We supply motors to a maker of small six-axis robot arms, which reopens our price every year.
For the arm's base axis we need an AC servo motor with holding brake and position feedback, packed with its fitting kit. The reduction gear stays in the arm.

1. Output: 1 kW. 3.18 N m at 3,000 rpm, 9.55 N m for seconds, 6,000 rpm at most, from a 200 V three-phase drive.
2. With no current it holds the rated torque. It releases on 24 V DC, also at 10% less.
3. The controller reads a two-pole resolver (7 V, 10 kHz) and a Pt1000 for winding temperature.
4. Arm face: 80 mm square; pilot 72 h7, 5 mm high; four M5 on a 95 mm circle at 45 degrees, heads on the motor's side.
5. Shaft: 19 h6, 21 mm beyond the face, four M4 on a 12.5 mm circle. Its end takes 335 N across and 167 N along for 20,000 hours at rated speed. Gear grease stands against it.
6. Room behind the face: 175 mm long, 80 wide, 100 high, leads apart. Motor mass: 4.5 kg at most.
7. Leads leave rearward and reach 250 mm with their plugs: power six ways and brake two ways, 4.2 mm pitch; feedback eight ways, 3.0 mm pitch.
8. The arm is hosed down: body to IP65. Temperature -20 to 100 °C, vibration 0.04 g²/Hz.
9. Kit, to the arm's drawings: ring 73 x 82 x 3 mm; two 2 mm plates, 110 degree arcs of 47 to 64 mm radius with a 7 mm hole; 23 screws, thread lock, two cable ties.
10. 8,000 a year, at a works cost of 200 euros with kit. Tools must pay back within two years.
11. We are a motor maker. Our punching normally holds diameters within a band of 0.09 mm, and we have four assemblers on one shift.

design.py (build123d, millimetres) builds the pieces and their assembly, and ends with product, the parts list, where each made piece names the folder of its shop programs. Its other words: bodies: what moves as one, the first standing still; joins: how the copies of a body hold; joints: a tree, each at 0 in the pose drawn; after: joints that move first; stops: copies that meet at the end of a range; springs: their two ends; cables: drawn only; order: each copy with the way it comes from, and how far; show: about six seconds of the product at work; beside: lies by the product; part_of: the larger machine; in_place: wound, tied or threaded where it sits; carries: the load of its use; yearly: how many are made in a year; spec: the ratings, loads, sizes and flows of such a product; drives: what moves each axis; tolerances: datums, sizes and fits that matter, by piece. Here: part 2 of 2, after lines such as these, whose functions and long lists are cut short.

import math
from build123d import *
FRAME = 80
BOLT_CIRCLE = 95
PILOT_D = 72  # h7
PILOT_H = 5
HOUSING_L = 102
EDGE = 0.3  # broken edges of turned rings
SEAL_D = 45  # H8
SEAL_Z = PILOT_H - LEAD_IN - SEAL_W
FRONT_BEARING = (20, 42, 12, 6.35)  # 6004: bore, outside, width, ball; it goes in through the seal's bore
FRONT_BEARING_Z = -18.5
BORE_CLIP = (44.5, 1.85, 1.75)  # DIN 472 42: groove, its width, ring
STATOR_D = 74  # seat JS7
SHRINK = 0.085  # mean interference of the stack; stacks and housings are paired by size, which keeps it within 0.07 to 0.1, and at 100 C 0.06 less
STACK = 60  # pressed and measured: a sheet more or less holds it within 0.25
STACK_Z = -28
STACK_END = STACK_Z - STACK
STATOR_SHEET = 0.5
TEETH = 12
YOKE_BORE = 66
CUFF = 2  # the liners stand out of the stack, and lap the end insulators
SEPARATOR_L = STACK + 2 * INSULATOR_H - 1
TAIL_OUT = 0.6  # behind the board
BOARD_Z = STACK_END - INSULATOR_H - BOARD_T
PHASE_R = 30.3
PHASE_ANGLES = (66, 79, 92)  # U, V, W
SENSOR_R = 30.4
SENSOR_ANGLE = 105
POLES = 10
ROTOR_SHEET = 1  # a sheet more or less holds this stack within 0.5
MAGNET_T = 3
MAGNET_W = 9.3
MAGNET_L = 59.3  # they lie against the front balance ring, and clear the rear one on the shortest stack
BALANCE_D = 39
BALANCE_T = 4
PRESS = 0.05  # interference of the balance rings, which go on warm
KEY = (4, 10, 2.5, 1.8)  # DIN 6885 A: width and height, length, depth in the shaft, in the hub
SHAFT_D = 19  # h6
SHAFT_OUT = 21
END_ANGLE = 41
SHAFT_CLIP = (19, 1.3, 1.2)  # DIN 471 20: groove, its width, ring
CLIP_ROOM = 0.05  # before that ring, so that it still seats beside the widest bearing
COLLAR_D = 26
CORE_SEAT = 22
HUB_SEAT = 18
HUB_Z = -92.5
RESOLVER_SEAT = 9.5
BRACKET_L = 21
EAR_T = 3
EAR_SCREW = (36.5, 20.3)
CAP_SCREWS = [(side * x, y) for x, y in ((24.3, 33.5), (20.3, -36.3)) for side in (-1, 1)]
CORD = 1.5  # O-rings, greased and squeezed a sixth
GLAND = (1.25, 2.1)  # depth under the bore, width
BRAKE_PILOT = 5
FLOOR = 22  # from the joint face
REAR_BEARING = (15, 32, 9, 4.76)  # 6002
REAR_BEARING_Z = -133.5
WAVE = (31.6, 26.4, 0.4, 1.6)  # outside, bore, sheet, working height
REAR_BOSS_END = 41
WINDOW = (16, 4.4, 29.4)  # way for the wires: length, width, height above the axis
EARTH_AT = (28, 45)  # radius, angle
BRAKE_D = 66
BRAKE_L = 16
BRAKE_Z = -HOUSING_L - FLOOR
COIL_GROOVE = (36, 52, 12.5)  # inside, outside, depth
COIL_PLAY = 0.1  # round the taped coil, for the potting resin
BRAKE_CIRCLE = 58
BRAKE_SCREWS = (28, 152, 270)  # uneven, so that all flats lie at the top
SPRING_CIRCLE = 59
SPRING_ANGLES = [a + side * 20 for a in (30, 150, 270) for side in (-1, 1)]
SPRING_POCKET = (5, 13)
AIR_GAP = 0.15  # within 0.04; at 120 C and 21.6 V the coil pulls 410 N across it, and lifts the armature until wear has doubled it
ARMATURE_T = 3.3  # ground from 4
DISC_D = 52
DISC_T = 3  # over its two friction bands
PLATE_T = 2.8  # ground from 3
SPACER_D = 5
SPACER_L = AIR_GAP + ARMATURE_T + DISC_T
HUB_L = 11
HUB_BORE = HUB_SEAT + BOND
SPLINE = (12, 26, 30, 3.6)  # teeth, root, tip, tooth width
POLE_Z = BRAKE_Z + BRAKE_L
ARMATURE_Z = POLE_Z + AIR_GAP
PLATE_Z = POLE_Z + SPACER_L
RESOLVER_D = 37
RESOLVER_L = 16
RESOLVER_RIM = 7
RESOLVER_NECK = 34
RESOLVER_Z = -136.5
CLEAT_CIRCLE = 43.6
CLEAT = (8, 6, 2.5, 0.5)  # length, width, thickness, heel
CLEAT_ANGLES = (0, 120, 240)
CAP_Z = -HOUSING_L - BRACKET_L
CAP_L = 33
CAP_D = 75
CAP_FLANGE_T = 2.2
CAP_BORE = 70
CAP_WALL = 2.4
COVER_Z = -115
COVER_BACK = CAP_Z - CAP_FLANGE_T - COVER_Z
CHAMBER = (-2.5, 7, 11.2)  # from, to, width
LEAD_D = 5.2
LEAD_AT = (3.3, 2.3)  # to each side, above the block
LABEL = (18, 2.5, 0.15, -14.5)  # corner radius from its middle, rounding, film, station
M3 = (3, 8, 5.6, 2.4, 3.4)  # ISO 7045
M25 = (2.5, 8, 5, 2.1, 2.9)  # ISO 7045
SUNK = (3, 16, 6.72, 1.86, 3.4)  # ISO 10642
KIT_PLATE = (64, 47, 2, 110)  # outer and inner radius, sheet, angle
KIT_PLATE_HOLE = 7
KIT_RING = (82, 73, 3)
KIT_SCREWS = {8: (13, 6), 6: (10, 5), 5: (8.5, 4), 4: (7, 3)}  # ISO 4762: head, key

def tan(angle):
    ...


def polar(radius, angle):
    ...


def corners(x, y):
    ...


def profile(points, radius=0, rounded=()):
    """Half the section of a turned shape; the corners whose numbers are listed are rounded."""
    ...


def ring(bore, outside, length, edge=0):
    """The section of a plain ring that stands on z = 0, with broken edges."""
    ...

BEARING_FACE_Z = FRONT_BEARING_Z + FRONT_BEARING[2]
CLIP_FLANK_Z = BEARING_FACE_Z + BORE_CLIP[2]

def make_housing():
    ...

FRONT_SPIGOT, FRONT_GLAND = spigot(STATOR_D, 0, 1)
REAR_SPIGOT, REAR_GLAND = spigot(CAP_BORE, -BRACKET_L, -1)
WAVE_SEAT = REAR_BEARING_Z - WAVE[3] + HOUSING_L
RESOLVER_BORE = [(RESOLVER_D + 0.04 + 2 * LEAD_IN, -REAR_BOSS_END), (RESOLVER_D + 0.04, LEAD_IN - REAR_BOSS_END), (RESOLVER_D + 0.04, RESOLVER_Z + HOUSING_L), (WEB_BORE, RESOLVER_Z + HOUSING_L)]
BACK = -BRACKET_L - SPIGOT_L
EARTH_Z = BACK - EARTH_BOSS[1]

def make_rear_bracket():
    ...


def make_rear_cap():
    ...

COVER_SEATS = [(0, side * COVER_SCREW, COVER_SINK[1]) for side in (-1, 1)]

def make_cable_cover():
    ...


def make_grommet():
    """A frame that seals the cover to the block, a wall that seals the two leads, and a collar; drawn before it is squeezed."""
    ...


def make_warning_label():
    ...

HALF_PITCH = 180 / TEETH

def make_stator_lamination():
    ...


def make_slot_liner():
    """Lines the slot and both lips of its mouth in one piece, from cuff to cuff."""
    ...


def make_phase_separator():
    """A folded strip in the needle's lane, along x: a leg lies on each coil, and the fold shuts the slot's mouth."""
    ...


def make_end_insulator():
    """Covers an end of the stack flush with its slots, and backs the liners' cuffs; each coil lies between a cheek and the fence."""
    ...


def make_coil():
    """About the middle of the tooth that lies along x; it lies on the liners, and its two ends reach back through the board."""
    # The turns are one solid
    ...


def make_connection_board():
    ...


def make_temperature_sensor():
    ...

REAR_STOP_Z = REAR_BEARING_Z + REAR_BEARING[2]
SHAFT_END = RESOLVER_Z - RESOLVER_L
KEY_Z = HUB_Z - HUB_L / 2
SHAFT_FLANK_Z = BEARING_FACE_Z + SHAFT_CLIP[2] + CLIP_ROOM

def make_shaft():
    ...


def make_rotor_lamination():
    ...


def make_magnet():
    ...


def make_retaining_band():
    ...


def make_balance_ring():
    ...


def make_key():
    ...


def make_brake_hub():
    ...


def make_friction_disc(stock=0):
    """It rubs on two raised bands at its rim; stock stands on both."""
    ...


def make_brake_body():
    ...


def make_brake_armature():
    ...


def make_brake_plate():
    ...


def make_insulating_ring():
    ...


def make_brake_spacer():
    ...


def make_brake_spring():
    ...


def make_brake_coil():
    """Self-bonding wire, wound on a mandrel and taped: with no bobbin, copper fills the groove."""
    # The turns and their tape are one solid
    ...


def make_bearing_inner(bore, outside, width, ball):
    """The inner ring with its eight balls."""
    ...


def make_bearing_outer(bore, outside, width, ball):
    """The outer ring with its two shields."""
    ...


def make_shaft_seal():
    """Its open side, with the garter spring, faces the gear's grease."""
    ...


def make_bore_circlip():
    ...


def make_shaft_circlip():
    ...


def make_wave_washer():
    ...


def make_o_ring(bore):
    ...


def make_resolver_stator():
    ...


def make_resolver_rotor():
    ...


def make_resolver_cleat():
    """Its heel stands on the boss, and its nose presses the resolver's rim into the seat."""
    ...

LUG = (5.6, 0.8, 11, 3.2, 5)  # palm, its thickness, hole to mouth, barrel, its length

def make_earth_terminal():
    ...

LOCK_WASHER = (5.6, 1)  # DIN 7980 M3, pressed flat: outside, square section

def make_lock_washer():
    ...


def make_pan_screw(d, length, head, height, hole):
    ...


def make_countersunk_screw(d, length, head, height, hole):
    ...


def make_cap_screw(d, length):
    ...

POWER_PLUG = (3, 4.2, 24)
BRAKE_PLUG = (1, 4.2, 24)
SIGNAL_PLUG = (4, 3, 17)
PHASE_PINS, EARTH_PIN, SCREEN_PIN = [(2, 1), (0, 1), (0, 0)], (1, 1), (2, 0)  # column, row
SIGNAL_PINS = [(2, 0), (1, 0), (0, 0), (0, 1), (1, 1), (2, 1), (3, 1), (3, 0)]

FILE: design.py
def make_plug(columns, pitch, length, grips=False):
    """The wires enter at z = 0; the keyed shroud, with the catch for its mate's latch, is at +z."""
    width, height, shroud = columns * pitch + 1.2, 2 * pitch + 1.2, 0.45 * length
    with BuildPart() as plug:
        with BuildSketch():
            Rectangle(width, height)
        extrude(amount=length)
        with BuildSketch(Plane.XY.offset(length)):
            Rectangle(width + 0.8, height + 0.8)
        extrude(amount=-shroud)
        with BuildSketch(Plane.YZ):
            Polygon((height / 2, length - 1), (height / 2, length - 5), (height / 2 + 1.7, length - 5), (height / 2 + 1.7, length - 3.5), align=None)
        extrude(amount=0.35 * pitch, both=True)
        if grips:
            with Locations((-width / 2, 0, 0.25 * length), (width / 2, 0, 0.25 * length)):
                Box(1.6, 0.5 * height, 0.5 * length)
        else:  # a rim for the fingers
            Box(width + 0.8, height + 0.8, 1.2, align=(Align.CENTER, Align.CENTER, Align.MIN))
        with BuildSketch(Plane.XY.offset(length)) as keys:
            with GridLocations(pitch, pitch, columns, 2):
                Rectangle(pitch - 0.5, pitch - 0.5)
            chamfer(keys.vertices().group_by(Axis.Y)[0], 0.2 * pitch)
        extrude(amount=1 - shroud, mode=Mode.SUBTRACT)
        with BuildSketch():
            with GridLocations(pitch, pitch, columns, 2):
                Rectangle(pitch - 0.9, pitch - 0.9)
        extrude(amount=3, mode=Mode.SUBTRACT)
    return plug.part


# ---------------------------------------------------------------- kit


def make_kit_plate():
    outer, inner, sheet, angle = KIT_PLATE
    with BuildPart() as plate:
        with BuildSketch() as blank:
            with BuildLine():
                CenterArc((0, 0), outer, 0, angle)
                CenterArc((0, 0), inner, 0, angle)
                for end in (0, angle):
                    Line(polar(inner, end), polar(outer, end))
            make_face()
            fillet(blank.vertices(), sheet)
            with Locations(polar((outer + inner) / 2, angle / 2)):
                Circle(KIT_PLATE_HOLE / 2, mode=Mode.SUBTRACT)
        extrude(amount=sheet)
    return plate.part


def make_kit_ring():
    with BuildPart() as spacer:
        revolve(ring(KIT_RING[1], KIT_RING[0], KIT_RING[2], EDGE))
    return spacer.part


def make_cable_tie():
    """As sold: straight, its head at the origin."""
    with BuildPart() as tie:
        with BuildSketch():
            Polygon((0, -1.25), (90, -1.25), (100, -0.6), (100, 0.6), (90, 1.25), (0, 1.25), align=None)
        extrude(amount=1.1)
        Box(4.6, 4.8, 3.8, align=(Align.CENTER, Align.CENTER, Align.MIN))
        Box(1.6, 2.7, 8, mode=Mode.SUBTRACT)
    return tie.part


BOTTLE = (22, 34)


def make_thread_lock_bottle():
    d, length = BOTTLE
    with BuildPart() as bottle:
        revolve(profile([(0, 0), (d, 0), (d, length), (10, length + 4), (10, length + 10), (4, length + 18), (0, length + 18)], 2, (1, 2)))
    return bottle.part


# ---------------------------------------------------------------- places

AXIS_HEIGHT = FRAME / 2
MOTOR = Location(Plane((0, 0, AXIS_HEIGHT), x_dir=(0, 1, 0), z_dir=(1, 0, 0)))
ROTOR_ANGLE = END_ANGLE - 45
COVER = Pos(COVER_Z, 0, FRAME)
STATOR_SHEETS, ROTOR_SHEETS = round(STACK / STATOR_SHEET), round(STACK / ROTOR_SHEET)
TOOTH_ANGLES = [k * 360 / TEETH for k in range(TEETH)]
CLEAT_Z = RESOLVER_Z - RESOLVER_RIM
LUG_ANGLE = 149


def at(z, angle=0, radius=0, rearward=False):
    """A place in the motor; a rearward piece has its own z toward the cap."""
    return MOTOR * Rot(Z=angle) * Pos(radius, 0, z) * Rot(X=180 * rearward)


def from_behind(x, y, z):
    return MOTOR * Location((x, y, z), (180, 0, 0))


def aimed(origin, way, across):
    return Location(Plane(origin, x_dir=Vector(across) - Vector(across).project_to_line(Vector(way)), z_dir=way))


def flat(x, y, heading, z=0):
    return Location((x, y, z), heading)


def lying(d, length, x, y, heading):
    """A cap screw on the floor, on its head's rim and its tip."""
    head = KIT_SCREWS[d][0]
    lean = math.atan2((head - d) / 2, length - 0.12 * d)
    return flat(x, y, heading, head / 2 * math.cos(lean)) * Rot(Y=math.degrees(lean) - 90)


def standing(d, x, y):
    return Location((x, y, d), (180, 0, 0))


POWER_AT = aimed((-172, -190, 38), (15, -18, -4.5), (1, 1, 0.2))
BRAKE_AT = aimed((-180, -184, 21), (13, -17, -10), (-0.5, -0.6, 1))
SIGNAL_AT = aimed((-166, -218, 15.5), (10, -9.5, -9.5), (0.3, -0.3, 1))
LUG_AT = MOTOR * Pos(*polar(*EARTH_AT), EARTH_Z - HOUSING_L) * Rot(Z=LUG_ANGLE) * Rot(X=180)

# Places on the floor are x, y and heading.
UPPER_PLATE, LOWER_PLATE, RING_AT, BOTTLE_AT = (-62, -130, 200), (-68, -128, 50), (-63, -139), (-93, -107, 12)
KIT_HEIGHT = 22
LONG_M8 = [(-121, -173, 355), (-20, -177, 130), (-123, -121, 300), (-75, -167, 70), (-34, -141, 120), (-80, -146, 60), (-136, -128, 310), (-50, -159, 100)]
SHORT_M8 = [(-28, -123), (-99, -126)]
UPRIGHT_M6 = [(-108, -161), (-66, -182), (-34, -178)]
LYING_M6 = [(-97, -150, 120), (-29, -93, 230)]
FLANGE_M5 = [(-23, -112, 180), (-128, -151, 310), (-18, -151, 110), (-58, -171, 100)]
SHAFT_M4 = [(-112, -118, 280), (-82, -126, 220), (-22, -99, 220), (-98, -113, 310)]
TIES = [(-132, -51, 354), (-139, -57, 356)]


# ---------------------------------------------------------------- wiring

PHASE_WIRE, BRAKE_WIRE, SIGNAL_WIRE = 1.6, 1.2, 1.1  # 1, 0.3 and 0.14 mm2, in ETFE for 600 V and 150 C
REAR, FRONT, UP = (-1, 0, 0), (1, 0, 0), (0, 0, 1)
EXIT_Y = AXIS_HEIGHT + LEAD_AT[1]
EXIT_Z = COVER_Z + CHAMBER[0]
RISE_Z = EXIT_Z + 6.6  # the wires climb through the block here
PASS_Y = WINDOW[2]  # and pass the brake at this height
BEND = 3.2  # radius, in a wire's diameters
POWER_RUN = [(-140, 2, 83.5), (-165, -10, 86), (-189.5, -35.5, 87), (-206.5, -81, 79.5), (-207, -124, 60), (-198.5, -150, 44)]
FORK_AT, FORK_WAY = (-194, -160, 40), (5, -11, -3)  # the power wires' sleeve ends here
BRANCH_AT, BRANCH_WAY = (-195, -160, 36), (4, -10, -8)  # and that of the brake wires here
SIGNAL_RUN = [(-140, -4.5, 84), (-170, -21, 87), (-189, -44, 85), (-200, -83, 76), (-201.5, -118, 67), (-195, -158, 51), (-183, -191, 35)]


def inside(x, y, z):
    """A point in the motor, in the product's frame."""
    return z, x, y + AXIS_HEIGHT


def run(side, points):
    """A lead's middle line through the grommet and outward, as points with their directions."""
    line = [*[Vector(inside(side * LEAD_AT[0], EXIT_Y, z)) for z in (EXIT_Z, COVER_Z + COVER_BACK)], *map(Vector, points)]
    ways = [((b - a).normalized() + (c - b).normalized()).normalized() for a, b, c in zip(line[1:], line[2:], line[3:])]
    return list(zip(line, [Vector(REAR), Vector(REAR), *ways, (line[-1] - line[-2]).normalized()]))


def strand(lead, x, y):
    """A wire's way inside its lead, x and y off the middle."""
    return [(p + way.cross(Vector(UP)).normalized() * x + way.cross(Vector(UP)).normalized().cross(way) * y, way) for p, way in lead]


def route(d, side, x, y, *points):
    """A wire's way in the motor: through points, up to its place x, y in a lead and toward the grommet, with every corner rounded."""
    place = (side * LEAD_AT[0] + x, EXIT_Y + y)
    line = [Vector(inside(*point)) for point in (*points, (*place, points[-1][2]), (*place, EXIT_Z))]
    way = [(line[0], line[1] - line[0])]
    for a, b, c in zip(line, line[1:], line[2:]):
        u, v, radius = (b - a).normalized(), (c - b).normalized(), BEND * d
        leg = radius * tan(u.get_angle(v) / 2)
        middle = [(b + (v - u).normalized() * (math.hypot(radius, leg) - radius), u + v)] * (u.get_angle(v) > 45)
        way += [(b - u * leg, u), *middle, (b + v * leg, v)]
    return way


def contact(place, plug, column, row):
    columns, pitch, length = plug
    x, y = (column - (columns - 1) / 2) * pitch, (row - 0.5) * pitch
    return [((place * Pos(x, y, z)).position, Plane(place).z_dir) for z in (-2, 3)]


def cable(d, finish, points):
    return {"d": d, "finish": finish, "through": [["frame", [round(v, 2) for v in Vector(p)], [round(v, 3) for v in Vector(way).normalized()]] for p, way in points]}


def wiring():
    power, signal = run(1, POWER_RUN), run(-1, SIGNAL_RUN)
    fork, branch = ([(Vector(end), Vector(way).normalized())] for end, way in ((FORK_AT, FORK_WAY), (BRANCH_AT, BRANCH_WAY)))
    wires = []
    for colour, angle, (x, y), pin in zip(("brown", "blue", "black"), PHASE_ANGLES, ((0.8, 0.8), (-0.8, 0.8), (-0.8, -0.8)), PHASE_PINS):
        pad = polar(PHASE_R, angle)
        start = route(PHASE_WIRE, 1, x, y, (*pad, BOARD_Z), (*pad, BOARD_Z - 2.4), (LEAD_AT[0] + x, PASS_Y + 0.5 + y, RISE_Z + y))
        wires.append(cable(PHASE_WIRE, f"{colour} plastic", start + strand(power + fork, x, y) + contact(POWER_AT, POWER_PLUG, *pin)))
    barrel = EARTH_Z - HOUSING_L - LUG[3] / 2 - 0.1
    mouth, window = Vector(polar(*EARTH_AT)) + polar(LUG[2] - 1, LUG_ANGLE), (4.5, WINDOW[2])
    start = route(PHASE_WIRE, 1, 0.8, -0.8, (mouth.X, mouth.Y, barrel), (*window, barrel), (*window, RISE_Z - 0.8))
    wires.append(cable(PHASE_WIRE, "green plastic", start + strand(power + fork, 0.8, -0.8) + contact(POWER_AT, POWER_PLUG, *EARTH_PIN)))
    wires.append(cable(PHASE_WIRE, "#5b2a6e plastic", strand(power[-1:] + fork, 1.4, 0) + contact(POWER_AT, POWER_PLUG, *SCREEN_PIN)))
    for row, side in enumerate((1, -1)):
        start = route(BRAKE_WIRE, 1, 0, 1.9 * side, (side * 1.5, COIL_GROOVE[1] / 2 - COIL_PLAY, RISE_Z - 2))
        wires.append(cable(BRAKE_WIRE, "black plastic", start + strand(power, 0, 1.9 * side) + strand(branch, 0, 0.6 * side) + contact(BRAKE_AT, BRAKE_PLUG, 0, row)))
    for k, colour in enumerate(("red", "black", "yellow", "blue", "orange", "red", "orange", "orange")):
        x, y = polar(1.6, 157.5 + 45 * k)
        if k < 6:  # resolver: exciter, sine and cosine pairs
            x0, z0 = 1.2 * k - 4.8, RESOLVER_Z - RESOLVER_L + 4
            points = [(x0, math.sqrt(RESOLVER_NECK**2 / 4 - x0**2), z0), (x0, WINDOW[2], z0), (x0, WINDOW[2], RISE_Z + y - 1)]
        else:  # winding temperature
            hole = polar(SENSOR_R + 1.2 * (k - 6.5), SENSOR_ANGLE)
            points = [(*hole, BOARD_Z - TAIL_OUT), (*hole, BOARD_Z - 3), (x - LEAD_AT[0], PASS_Y, RISE_Z + y)]
        wires.append(cable(SIGNAL_WIRE, f"{colour} plastic", route(SIGNAL_WIRE, -1, x, y, *points) + strand(signal, x, y) + contact(SIGNAL_AT, SIGNAL_PLUG, *SIGNAL_PINS[k])))
    sleeves = [cable(LEAD_D, "black plastic", lead) for lead in (power, signal)]
    shrink = [cable(6.4, "black rubber", power[-3:]), cable(4.8, "black rubber", power[-1:] + fork), cable(2.8, "black rubber", power[-1:] + branch), cable(6.4, "black rubber", signal[-2:])]
    return wires + sleeves + shrink


if __name__ == "__main__":
    stator_lamination, rotor_lamination, insulator, liner = make_stator_lamination(), make_rotor_lamination(), make_end_insulator(), make_slot_liner()
    separator, coil, magnet, balance_ring, spring, spacer = make_phase_separator(), make_coil(), make_magnet(), make_balance_ring(), make_brake_spring(), make_brake_spacer()
    m3, m25, sunk, cleat, tie = make_pan_screw(*M3), make_pan_screw(*M25), make_countersunk_screw(*SUNK), make_resolver_cleat(), make_cable_tie()
    kit_plate = make_kit_plate()
    m8_long, m8_short, m6, m5, m4 = (make_cap_screw(*size) for size in ((8, 35), (8, 16), (6, 16), (5, 20), (4, 12)))
    assembly = Compound(children=[
        at(0) * make_housing(),  # Housing-1
        at(-HOUSING_L) * make_rear_bracket(),  # Rear bracket-1
        at(CAP_Z) * make_rear_cap(),  # Rear cap-1
        COVER * make_cable_cover(),  # Cable cover-1
        COVER * make_grommet(),  # Grommet-1
        Pos(LABEL[3], 0, FRAME) * make_warning_label(),  # Warning label-1
        at(SEAL_Z) * make_shaft_seal(),  # Shaft seal-1
        at(FRONT_BEARING_Z) * make_bearing_outer(*FRONT_BEARING),  # Front bearing outer ring-1
        at(FRONT_BEARING_Z) * make_bearing_inner(*FRONT_BEARING),  # Front bearing inner ring-1
        at(BEARING_FACE_Z) * make_bore_circlip(),  # Bore circlip-1
        at(BEARING_FACE_Z) * make_shaft_circlip(),  # Shaft circlip-1
        at(REAR_BEARING_Z) * make_bearing_outer(*REAR_BEARING),  # Rear bearing outer ring-1
        at(REAR_BEARING_Z) * make_bearing_inner(*REAR_BEARING),  # Rear bearing inner ring-1
        at(REAR_BEARING_Z - WAVE[3]) * make_wave_washer(),  # Wave washer-1
        at(FRONT_GLAND - HOUSING_L) * make_o_ring(STATOR_D - 2 * CORD),  # Housing O-ring-1
        at(REAR_GLAND - HOUSING_L) * make_o_ring(CAP_BORE - 2 * CORD),  # Cap O-ring-1
        *[at(STACK_Z - (k + 1) * STATOR_SHEET) * stator_lamination for k in range(STATOR_SHEETS)],  # Stator lamination
        *[at(STACK_END - CUFF, a) * liner for a in TOOTH_ANGLES],  # Slot liner
        *[at(STACK_Z - (STACK + SEPARATOR_L) / 2, a + HALF_PITCH) * separator for a in TOOTH_ANGLES],  # Phase separator
        at(STACK_Z) * insulator,  # End insulator-1
        at(STACK_END, rearward=True) * insulator,  # End insulator-2
        *[at(STACK_Z - STACK / 2, a) * coil for a in TOOTH_ANGLES],  # Stator coil
        at(BOARD_Z - TAIL_OUT, SENSOR_ANGLE, SENSOR_R) * make_temperature_sensor(),  # Temperature sensor-1
        at(BOARD_Z) * make_connection_board(),  # Connection board-1
        at(0, ROTOR_ANGLE) * make_shaft(),  # Shaft-1
        *[at(STACK_Z - (k + 1) * ROTOR_SHEET, ROTOR_ANGLE) * rotor_lamination for k in range(ROTOR_SHEETS)],  # Rotor lamination
        *[at(STACK_Z - MAGNET_L, ROTOR_ANGLE + k * 360 / POLES) * magnet for k in range(POLES)],  # Rotor magnet
        at(STACK_Z - MAGNET_L) * make_retaining_band(),  # Retaining band-1
        *[at(z) * balance_ring for z in (STACK_Z, STACK_END - BALANCE_T)],  # Balance ring
        at(KEY_Z, ROTOR_ANGLE + 90, HUB_SEAT / 2 - KEY[2]) * Rot(Y=90) * make_key(),  # Parallel key-1
        at(HUB_Z - HUB_L, ROTOR_ANGLE) * make_brake_hub(),  # Brake hub-1
        at(PLATE_Z - DISC_T, ROTOR_ANGLE) * make_friction_disc(),  # Friction disc-1
        at(BRAKE_Z) * make_brake_body(),  # Brake body-1
        at(POLE_Z - COIL_GROOVE[2]) * make_brake_coil(),  # Brake coil-1
        *[at(POLE_Z - SPRING_POCKET[1], a, SPRING_CIRCLE / 2) * spring for a in SPRING_ANGLES],  # Brake spring
        at(ARMATURE_Z) * make_brake_armature(),  # Brake armature-1
        *[at(POLE_Z, a, BRAKE_CIRCLE / 2) * spacer for a in BRAKE_SCREWS],  # Brake spacer
        at(PLATE_Z) * make_brake_plate(),  # Brake plate-1
        *[at(PLATE_Z + PLATE_T, a, BRAKE_CIRCLE / 2) * sunk for a in BRAKE_SCREWS],  # Brake plate screw, thread lock
        at(PLATE_Z + PLATE_T) * make_insulating_ring(),  # Insulating ring-1
        *[at(BACK - HOUSING_L, a, BRAKE_CIRCLE / 2, True) * m3 for a in BRAKE_SCREWS],  # Brake screw, thread lock
        at(RESOLVER_Z) * make_resolver_stator(),  # Resolver stator-1
        at(RESOLVER_Z, ROTOR_ANGLE) * make_resolver_rotor(),  # Resolver rotor-1
        *[at(CLEAT_Z, a, CLEAT_CIRCLE / 2, True) * cleat for a in CLEAT_ANGLES],  # Resolver cleat
        *[at(CLEAT_Z - CLEAT[2], a, CLEAT_CIRCLE / 2, True) * m25 for a in CLEAT_ANGLES],  # Cleat screw, thread lock
        LUG_AT * make_earth_terminal(),  # Earth terminal-1
        LUG_AT * Pos(Z=LUG[1]) * make_lock_washer(),  # Lock washer-1
        LUG_AT * Pos(Z=LUG[1] + LOCK_WASHER[1]) * m3,  # Earth screw-1
        *[from_behind(x, y, -HOUSING_L - EAR_T) * m3 for x, y in corners(*EAR_SCREW)],  # Bracket screw, thread lock
        *[from_behind(x, y, CAP_Z - CAP_FLANGE_T) * m25 for x, y in CAP_SCREWS],  # Cap screw, thread lock
        *[COVER * Pos(*seat) * m25 for seat in COVER_SEATS],  # Cover screw, thread lock
        POWER_AT * make_plug(*POWER_PLUG),  # Power plug-1
        BRAKE_AT * make_plug(*BRAKE_PLUG),  # Brake plug-1
        SIGNAL_AT * make_plug(*SIGNAL_PLUG, grips=True),  # Feedback plug-1
        flat(*UPPER_PLATE, KIT_HEIGHT) * kit_plate,  # Kit plate-1
        flat(*LOWER_PLATE) * kit_plate,  # Kit plate-2
        Pos(*RING_AT, KIT_HEIGHT + KIT_PLATE[2]) * make_kit_ring(),  # Kit ring-1
        *[lying(8, 35, *spot) * m8_long for spot in LONG_M8],  # Kit screw M8x35
        *[standing(8, *spot) * m8_short for spot in SHORT_M8],  # Kit screw M8x16
        *[place * m6 for place in [standing(6, *spot) for spot in UPRIGHT_M6] + [lying(6, 16, *spot) for spot in LYING_M6]],  # Kit screw M6x16
        *[lying(5, 20, *spot) * m5 for spot in FLANGE_M5],  # Kit screw M5x20
        *[lying(4, 12, *spot) * m4 for spot in SHAFT_M4],  # Kit screw M4x12
        flat(*BOTTLE_AT, BOTTLE[0] / 2) * Rot(Y=90) * make_thread_lock_bottle(),  # Thread lock bottle-1
        *[flat(*spot) * tie for spot in TIES],  # Cable tie
    ])


def copies(piece, count):
    return [f"{piece}-{k + 1}" for k in range(count)]


def made(folder, material, finish, **more):
    return {"folder": folder, "material": material, "finish": finish, **more}


def bought(name, material, finish, grams, **more):
    return {"bought": name, "material": material, "finish": finish, "grams": grams, **more}


def put(names, way=REAR, travel=20):
    return {"put": [names] if isinstance(names, str) else names, "from": way, "travel": travel}


def fit(d, z, size, **more):
    return {"at": (d / 2, 0, z), "size": size, **more}


def level(d, z, within):
    return {"at": (d / 2, 0, z), "place": within}


def outward(angle):
    return (0, *polar(1, angle))


BLACK = "black paint"
RATED_TORQUE, PEAK_TORQUE = 3.18, 9.55  # 1 kW at 3,000 rpm
TOP_RPM = 6000
STATOR_STACK, ROTOR_STACK = copies("Stator lamination", STATOR_SHEETS), copies("Rotor lamination", ROTOR_SHEETS)
COILS, LINERS, SEPARATORS = copies("Stator coil", TEETH), copies("Slot liner", TEETH), copies("Phase separator", TEETH)
MAGNETS, SPRINGS = copies("Rotor magnet", POLES), copies("Brake spring", len(SPRING_ANGLES))
KIT_FLOOR = [*copies("Kit screw M8x35", len(LONG_M8)), *copies("Kit screw M8x16", len(SHORT_M8)), *copies("Kit screw M6x16", len(UPRIGHT_M6 + LYING_M6)),
             *copies("Kit screw M5x20", len(FLANGE_M5)), *copies("Kit screw M4x12", len(SHAFT_M4)), "Kit plate-2", "Thread lock bottle-1", *copies("Cable tie", len(TIES))]
FRONT_BALLS, REAR_BALLS = "deep groove ball bearing 6004-2Z C3, 20 x 42 x 12", "deep groove ball bearing 6002-2Z C3, 15 x 32 x 9"
RESOLVER = "frameless brushless resolver, size 15, 2 poles, 7 V 10 kHz"

product = {
    "name": "AC servo motor with brake and resolver, spare for a robot arm's axis 1",
    "yearly": 8000,
    "pieces": {
        "Housing": made("housing", "aluminium A380", BLACK),  # flange face, pilot and seats are masked and stay bright
        "Rear bracket": made("rear_bracket", "aluminium A380", BLACK),
        "Rear cap": made("rear_cap", "aluminium A380", BLACK),
        "Cable cover": made("cable_cover", "PBT-GF30 V0", "black plastic"),
        "Grommet": made("grommet", "rubber NBR", "black rubber"),
        "Stator lamination": made("stator_lamination", "electrical steel M400-50A", "steel"),
        "End insulator": made("end_insulator", "PPS-GF40", "cream plastic"),
        "Connection board": made("connection_board", "FR4", "green"),
        "Shaft": made("shaft", "steel C45", "bright steel"),
        "Rotor lamination": made("rotor_lamination", "steel DC01", "steel"),
        "Balance ring": made("balance_ring", "brass C360", "brass"),
        "Brake hub": made("brake_hub", "sintered steel", "steel"),
        "Friction disc": made("friction_disc", "bakelite", "brown plastic"),  # a phenolic holding-brake lining with a static friction of 0.4 or more on steel
        "Brake body": made("brake_body", "free-cutting steel 11SMnPb30", "zinc steel"),
        "Brake spring": made("brake_spring", "spring steel", "steel"),
        "Brake armature": made("brake_armature", "mild steel S235", "steel"),
        "Brake spacer": made("brake_spacer", "free-cutting steel 11SMnPb30", "steel"),
        "Brake plate": made("brake_plate", "steel DC01", "steel"),
        "Insulating ring": made("insulating_ring", "card", "cream"),  # self-adhesive aramid board
        "Kit plate": made("kit_plate", "stainless steel 304", "stainless steel"),
        "Kit ring": made("kit_ring", "aluminium 6061-T6", "aluminium"),
        "Stator coil": bought("enamelled copper wire 0.85, class H, 28 turns", "copper", "copper", 21.6),
        "Slot liner": bought("aramid slot paper 0.25, creased", "aramid paper", "cream", 0.6),
        "Phase separator": bought("aramid slot paper 0.25, folded", "aramid paper", "cream", 0.45),
        "Temperature sensor": bought("winding temperature sensor Pt1000, to 200 C, in two polyimide sleeves, reinforced insulation 4 kV, 30 x 3.4 x 1.8", "polyimide", "amber plastic", 0.4),
        "Rotor magnet": bought(f"NdFeB magnet N42SH, loaf {MAGNET_W} x {MAGNET_T} x {MAGNET_L}", "neodymium", "nickel", 11.7),
        "Retaining band": bought("glass banding tape 0.2, resin-filled", "glass fibre tape", "beige", 2.8),
        "Brake coil": bought("self-bonding enamelled copper wire 0.25, 1,080 turns, taped: 24 V 11 W for a 4.5 N m brake", "copper", "copper", 67),
        "Resolver stator": bought(RESOLVER, "steel and copper", "steel", 50),
        "Resolver rotor": bought(RESOLVER, "steel and copper", "steel", 20),
        "Resolver cleat": bought("servo mount cleat for M2.5", "stainless steel 304", "stainless steel", 0.8),
        "Front bearing outer ring": bought(FRONT_BALLS, "bearing steel 100Cr6", "bright steel", 34.5),
        "Front bearing inner ring": bought(FRONT_BALLS, "bearing steel 100Cr6", "bright steel", 34.5),
        "Rear bearing outer ring": bought(REAR_BALLS, "bearing steel 100Cr6", "bright steel", 15),
        "Rear bearing inner ring": bought(REAR_BALLS, "bearing steel 100Cr6", "bright steel", 15),
        "Wave washer": bought("wave spring washer for bearing 6201, 31.6 x 26.4 x 0.4, 50 N", "spring steel", "bright steel", 0.75, flexible=True),
        "Bore circlip": bought("bore circlip DIN 472 42 x 1.75, groove 44.5 x 1.85", "spring steel", "blackened spring steel", 5.4),
        "Shaft circlip": bought("shaft circlip DIN 471 20 x 1.2, groove 19 x 1.3", "spring steel", "blackened spring steel", 1.3),
        "Parallel key": bought("parallel key DIN6885 A 4 x 4 x 10, steel C45", "steel C45", "bright steel", 1.15),
        "Shaft seal": bought("rotary shaft seal 19 x 45 x 7, type AS, FKM", "rubber FKM", "#5a3836 rubber", 18),
        "Housing O-ring": {"bought": "ORING 71x1.5"},
        "Cap O-ring": {"bought": "ORING 67x1.5"},
        "Earth terminal": bought("bare crimp ring terminal 1 mm2, M3", "copper, tinned", "tin", 0.5),
        "Lock washer": bought("spring lock washer M3, DIN 7980, square section, 3.1 x 5.6 x 1", "zinc steel", "zinc steel", 0.1),
        "Warning label": bought("self-adhesive hot-surface label, triangle 27", "PET", "#c9ad45 plastic", 0.1),
        "Power plug": bought("crimp plug housing with high-current copper alloy pins, 6 ways, 4.2 pitch, 600 V 20 A", "PA6", "white plastic", 4),
        "Brake plug": bought("crimp plug housing with pins, 2 ways, 4.2 pitch, 600 V 9 A", "PA6", "white plastic", 2),
        "Feedback plug": bought("crimp plug housing with pins, 8 ways, 3.0 pitch, 250 V 5 A", "PA6", "black plastic", 2),
        "Bracket screw, thread lock": {"bought": "ISO7045 M3x8", "finish": "blackened steel"},
        "Brake screw, thread lock": {"bought": "ISO7045 M3x8", "finish": "blackened steel"},
        "Earth screw": {"bought": "ISO7045 M3x8", "finish": "zinc steel"},
        "Brake plate screw, thread lock": {"bought": "ISO10642 M3x16"},
        "Cap screw, thread lock": {"bought": "ISO7045 M2.5x8", "finish": "blackened steel"},
        "Cover screw, thread lock": {"bought": "ISO7045 M2.5x8", "finish": "blackened steel"},
        "Cleat screw, thread lock": {"bought": "ISO7045 M2.5x8", "finish": "blackened steel"},
        **{f"Kit screw {size}": {"bought": f"ISO4762 {size}", "finish": "blackened steel"} for size in ("M8x35", "M8x16", "M6x16", "M5x20", "M4x12")},
        "Thread lock bottle": bought("bottle of thread lock, 10 ml", "HDPE", "#5f9496 plastic", 15),
        "Cable tie": bought("cable tie 2.5 x 100, nylon, 80 N", "pa66", "natural white nylon", 0.36, flexible=True),
    },
    "bodies": {
        "frame": ["Housing-1"],
        # The friction disc turns with the rotor, but also floats along its spline
        "rotor": ["Shaft-1", *ROTOR_STACK, *MAGNETS, "Retaining band-1", *copies("Balance ring", 2), "Parallel key-1", "Brake hub-1", "Friction disc-1",
                  "Resolver rotor-1", "Front bearing inner ring-1", "Rear bearing inner ring-1", "Shaft circlip-1"],
        "armature": ["Brake armature-1"],
    },
    "joins": [
        *[[a, b, "glue"] for stack in (STATOR_STACK, ROTOR_STACK) for a, b in zip(stack, stack[1:])],  # bonding varnish, baked
        *[[sheet, "Housing-1", "press"] for sheet in STATOR_STACK],  # shrunk in, with the housing at 180 C
        ["End insulator-1", STATOR_STACK[0], "glue"], ["End insulator-2", STATOR_STACK[-1], "glue"],  # impregnating resin
        *[[paper, STATOR_STACK[STATOR_SHEETS // 2], "glue"] for paper in LINERS],  # the resin bonds each to every sheet
        *[[coil, end, "glue"] for coil in COILS for end in copies("End insulator", 2)],
        *[[paper, coil, "glue"] for papers in (LINERS, SEPARATORS) for paper, coil in zip(papers, COILS)],
        *[[coil, "Connection board-1", "solder"] for coil in COILS],
        ["Connection board-1", "End insulator-2", "glue"],
        ["Temperature sensor-1", SEPARATORS[3], "glue"],
        *[[balance, "Shaft-1", "press"] for balance in copies("Balance ring", 2)],
        ["Balance ring-1", ROTOR_STACK[0], "glue"], ["Balance ring-2", ROTOR_STACK[-1], "glue"],
        *[[sheet, "Shaft-1", "glue"] for sheet in ROTOR_STACK],
        *[[pole, sheet, "glue"] for pole in MAGNETS for sheet in ROTOR_STACK[::10]],  # each is bonded to every sheet
        *[[pole, "Retaining band-1", "glue"] for pole in MAGNETS],
        ["Brake hub-1", "Shaft-1", "glue"],  # retaining compound; the key takes the torque
        ["Front bearing inner ring-1", "Shaft-1", "press"], ["Rear bearing inner ring-1", "Shaft-1", "press"],
        ["Resolver rotor-1", "Shaft-1", "glue"],  # against its shoulder; the tab keeps its angle
        ["Shaft circlip-1", "Shaft-1", "snap"], ["Bore circlip-1", "Housing-1", "snap"],
        ["Shaft seal-1", "Housing-1", "press"],
        ["Brake coil-1", "Brake body-1", "glue"],  # potted
        ["Insulating ring-1", "Brake plate-1", "glue"],
        ["Warning label-1", "Housing-1", "glue"],
        *[["Kit plate-1", screw, "rests"] for screw in copies("Kit screw M6x16", len(UPRIGHT_M6))],
        *[["Kit ring-1", below, "rests"] for below in ("Kit plate-1", *copies("Kit screw M8x16", 2))],
    ],
    "joints": [
        {"name": "shaft", "type": "hinge", "on": "frame", "moves": "rotor", "at": inside(0, 0, 0), "axis": FRONT, "after": {"brake": AIR_GAP}},
        {"name": "brake", "type": "slide", "on": "frame", "moves": "armature", "at": inside(0, 0, ARMATURE_Z), "axis": REAR, "range": [0, AIR_GAP]},
    ],
    "stops": [
        {"joint": "brake", "at": 0, "between": ["Brake armature-1", "Friction disc-1"]},
        {"joint": "brake", "at": AIR_GAP, "between": ["Brake armature-1", "Brake body-1"]},
    ],
    "springs": [{"copy": name, "from": ["frame", inside(*polar(SPRING_CIRCLE / 2, a), POLE_Z - SPRING_POCKET[1])], "to": ["armature", inside(*polar(SPRING_CIRCLE / 2, a), ARMATURE_Z)]} for name, a in zip(SPRINGS, SPRING_ANGLES)],
    "drives": [
        {"joint": "shaft", "by": [STATOR_STACK[STATOR_SHEETS // 2], "Rotor magnet-1"], "rated": RATED_TORQUE, "peak": PEAK_TORQUE, "speed": 6 * TOP_RPM, "brake": True},
    ],
    # Supply, all from the robot's controller, which is left out; its stop circuit takes the torque off and cuts the 24 V:
    # - servo drive behind its breaker, 3 x 200 to 230 V, 5.9 A rated and 19 A for seconds: power plug, brown, blue and black to the board's U, V and W; green to the bracket; violet to the lead's foil screen
    # - brake output, 24 V 0.46 A, with its suppressor: brake plug, two black wires to the brake coil
    # - resolver converter, 7 V 10 kHz 50 mA: feedback plug, three pairs to the resolver's stator, and one pair to the temperature sensor
    "cables": wiring(),
    "order": [
        {"group": "stator", "steps": [
            *[put(sheet, travel=5) for sheet in STATOR_STACK],
            put("End insulator-1", FRONT), put("End insulator-2"), put(LINERS, travel=75),
            {"put": COILS, "in_place": "wound"},  # by needle, through the slots' mouths
            put(SEPARATORS, travel=80), put("Connection board-1"), put("Temperature sensor-1", travel=35),  # then the wires are soldered on, and all is impregnated and baked
        ]},

        {"group": "brake", "steps": [
            put("Brake body-1"), put("Brake coil-1", FRONT), put(SPRINGS, FRONT), put(copies("Brake spacer", 3), FRONT), put("Brake armature-1", FRONT), put("Friction disc-1", FRONT),
            # The brake is screwed shut round its own hub, which a mandrel holds in the middle of the body: the spline never parts again.
            put("Brake hub-1", FRONT), put("Brake plate-1", FRONT), put(copies("Brake plate screw, thread lock", 3), FRONT), put("Insulating ring-1", FRONT),
        ]},
        {"group": "rotor", "steps": [
            put("Shaft-1"), put("Balance ring-1", travel=135),
            *[put(sheet, travel=130) for sheet in ROTOR_STACK],
            put("Balance ring-2", travel=75),
            *[put(pole, outward(90 + ROTOR_ANGLE + k * 360 / POLES), 10) for k, pole in enumerate(MAGNETS)],
            {"put": ["Retaining band-1"], "in_place": "wound"},
            put("Parallel key-1", outward(90 + ROTOR_ANGLE)),  # then magnetised, and balanced by drilling the rings
            put("@brake", travel=65),
            put(["Rear bearing outer ring-1", "Rear bearing inner ring-1"], travel=35),  # pressed to its shoulder by the inner ring
        ]},
        {"group": "bracket", "steps": [
            put("Rear bracket-1"), put("Housing O-ring-1", FRONT), put("Cap O-ring-1", travel=30), put("Wave washer-1", FRONT, 45),
            put("@rotor", FRONT, 65), put(copies("Brake screw, thread lock", 3), travel=30),  # the bearing's outer ring slides in by hand
        ]},
        put("Housing-1"), put("@stator", travel=85), put("@bracket", travel=130),  # a guide through the empty bearing seat keeps the magnets off the stator
        *[{"put": [name], "path": [(-M3[1] - 1, 0, 0), (0, math.copysign(12, x), 0)]} for name, (x, y) in zip(copies("Bracket screw, thread lock", 4), corners(*EAR_SCREW))],
        # The front bearing is pressed on by its inner ring, with the shaft's rear end on an anvil.
        put(["Front bearing outer ring-1", "Front bearing inner ring-1"], FRONT, 45), put("Bore circlip-1", FRONT, 35), put("Shaft circlip-1", FRONT, 35),
        # The resolver's stator is turned to its electrical zero before the cleats are drawn tight.
        put(["Resolver stator-1", "Resolver rotor-1"]), put(copies("Resolver cleat", 3)), put(copies("Cleat screw, thread lock", 3)),
        put("Earth terminal-1", travel=30), put("Lock washer-1", travel=30), put("Earth screw-1", travel=35),
        put("Grommet-1", UP), put("Rear cap-1", travel=40), put(copies("Cap screw, thread lock", 4), travel=45), put("Cable cover-1", UP), put(copies("Cover screw, thread lock", 2), UP),
        put("Shaft seal-1", FRONT, 30), put("Warning label-1", UP),
        put(["Power plug-1", "Brake plug-1", "Feedback plug-1"], UP),  # the crimped pins have passed the grommet one by one, and click into their housings
        put(KIT_FLOOR, UP, 40), put("Kit plate-1", UP), put("Kit ring-1", UP),
    ],
    "beside": [*KIT_FLOOR, "Kit plate-1", "Kit ring-1"],
    "show": [
        {"move": {"brake": AIR_GAP}, "seconds": 0.5},
        {"move": {"shaft": 1080}, "seconds": 3},
        {"move": {"shaft": 360}, "seconds": 2},
        {"move": {"brake": 0}, "seconds": 0.5},
    ],
    "carries": [{"on": ["Shaft-1"], "newtons": 335}],
    "part_of": "six-axis robot arm",
    # IP65 holds for the body only; the plugs are open
    "spec": {"grams": 4000, "volts": 200, "watts": 1000, "ip": 65, "rpm": TOP_RPM, "celsius": [-20, 100], "g2_per_hz": 0.04,
             "mates": [["Housing-1", f"PCD {BOLT_CIRCLE}"]], "loads": [{"joint": "shaft", "newton_metres": PEAK_TORQUE}]},
    "tolerances": {
        "Housing": {"general": "ISO 2768-mK", "datums": [(FRAME / 2 - 2, 0, 0), (PILOT_D / 2, 0, PILOT_H - 2)], "features": [
            fit(PILOT_D, PILOT_H - 2, "h7"), fit(SEAL_D, 0, "H8", position=0.04), fit(FRONT_BEARING[1], BEARING_FACE_Z - 5, "H7", position=0.03, ra=0.8), fit(STATOR_D, STACK_END, "JS7", position=0.03),
            level(FRONT_BEARING[1] - 2, FRONT_BEARING_Z, 0.03), level(BORE_CLIP[0] - 1, CLIP_FLANK_Z, 0.03), level(STATOR_D - 2, STACK_Z, 0.1), level(FRAME - 2, -HOUSING_L, 0.05)]},
        "Rear bracket": {"general": "ISO 2768-mK", "datums": [(FRAME / 2 - 1, 0, 0), (FRONT_SPIGOT[0][0] / 2, 0, 0.7)], "features": [
            fit(FRONT_SPIGOT[0][0], 0.7, "js7"), fit(REAR_BEARING[1], -FLOOR - 5, "H7", position=0.03, ra=0.8), fit(RESOLVER_BORE[1][0], 2 - REAR_BOSS_END, "H7", position=0.03),
            fit(BRAKE_D + 0.1, BRAKE_PILOT - FLOOR - 1, "H8", position=0.03), fit(REAR_SPIGOT[0][0], -BRACKET_L - 0.7, "h8"),
            fit(STATOR_D - 2 * GLAND[0], FRONT_GLAND, "h9"), fit(CAP_BORE - 2 * GLAND[0], REAR_GLAND, "h9"),
            level(COIL_GROOVE[1], -FLOOR, 0.05), level(WAVE[0] - 2, WAVE_SEAT, 0.05), level(RESOLVER_D - 2, RESOLVER_Z + HOUSING_L, 0.05), level(FRAME - 3, -BRACKET_L, 0.05)]},
        "Rear cap": {"general": "ISO 2768-mK", "datums": [(CAP_D / 2, 0, 0), (CAP_BORE / 2, 0, -3)], "features": [fit(CAP_BORE, -3, "H8"), level(RESOLVER_D, CAP_WALL - CAP_L, 0.25)]},
        "Shaft": {"general": "ISO 2768-mK", "datums": [(COLLAR_D / 2 - 1.5, 0, FRONT_BEARING_Z), (FRONT_BEARING[0] / 2, 0, BEARING_FACE_Z - 5)], "features": [
            fit(FRONT_BEARING[0], BEARING_FACE_Z - 5, [0, 0.011], ra=0.4), fit(REAR_BEARING[0], REAR_STOP_Z - 5, [0, 0.009], position=0.015, ra=0.4),  # both k5
            fit(SHAFT_D, SHAFT_OUT - 5, "h6", position=0.015, ra=0.4), fit(CORE_SEAT, STACK_END, "h6"), fit(HUB_SEAT, POLE_Z, "h6"), fit(RESOLVER_SEAT, RESOLVER_Z - 4, "h6", position=0.02),
            level(SHAFT_CLIP[0] + 0.5, SHAFT_FLANK_Z, CLIP_ROOM),
            level(CORE_SEAT - 2.5, HUB_Z, 0.1), level(HUB_SEAT - 1.5, REAR_STOP_Z, 0.05), level(REAR_BEARING[0] - 2.5, RESOLVER_Z, 0.05), level(RESOLVER_SEAT - 3, SHAFT_END, 0.1)]},
        "Stator lamination": {"general": "ISO 2768-mK", "datums": [(YOKE_BORE / 2 + 2, 0, 0)], "features": [fit(STATOR_D + SHRINK, STATOR_SHEET / 2, "js7")]},
        "Balance ring": {"general": "ISO 2768-mK", "datums": [(BALANCE_D / 2 - 2, 0, 0)], "features": [fit(CORE_SEAT - PRESS, BALANCE_T / 2, "H7")]},
        "Brake hub": {"general": "ISO 2768-mK", "datums": [(SPLINE[1] / 2 - 2, 0, 0)], "features": [fit(HUB_BORE, HUB_L / 2, "H7")]},
        "Brake body": {"general": "ISO 2768-mK", "datums": [(COIL_GROOVE[1] / 2, 0, 0)], "features": [fit(BRAKE_D, BRAKE_L / 2, "h8"), level(COIL_GROOVE[0] - 6, BRAKE_L, 0.05)]},
        # These three set the brake's air gap
        "Brake spacer": {"general": "ISO 2768-mK", "datums": [(SPACER_D / 2 - 0.4, 0, 0)], "features": [level(SPACER_D - 0.8, SPACER_L, 0.01)]},
        "Brake armature": {"general": "ISO 2768-mK", "datums": [(DISC_D / 2, 0, 0)], "features": [level(DISC_D, ARMATURE_T, 0.01)]},
        "Friction disc": {"general": "ISO 2768-mK", "datums": [(DISC_D / 2 - 1.5, 0, 0)], "features": [level(DISC_D - 3, DISC_T, 0.02)]},
    },
}
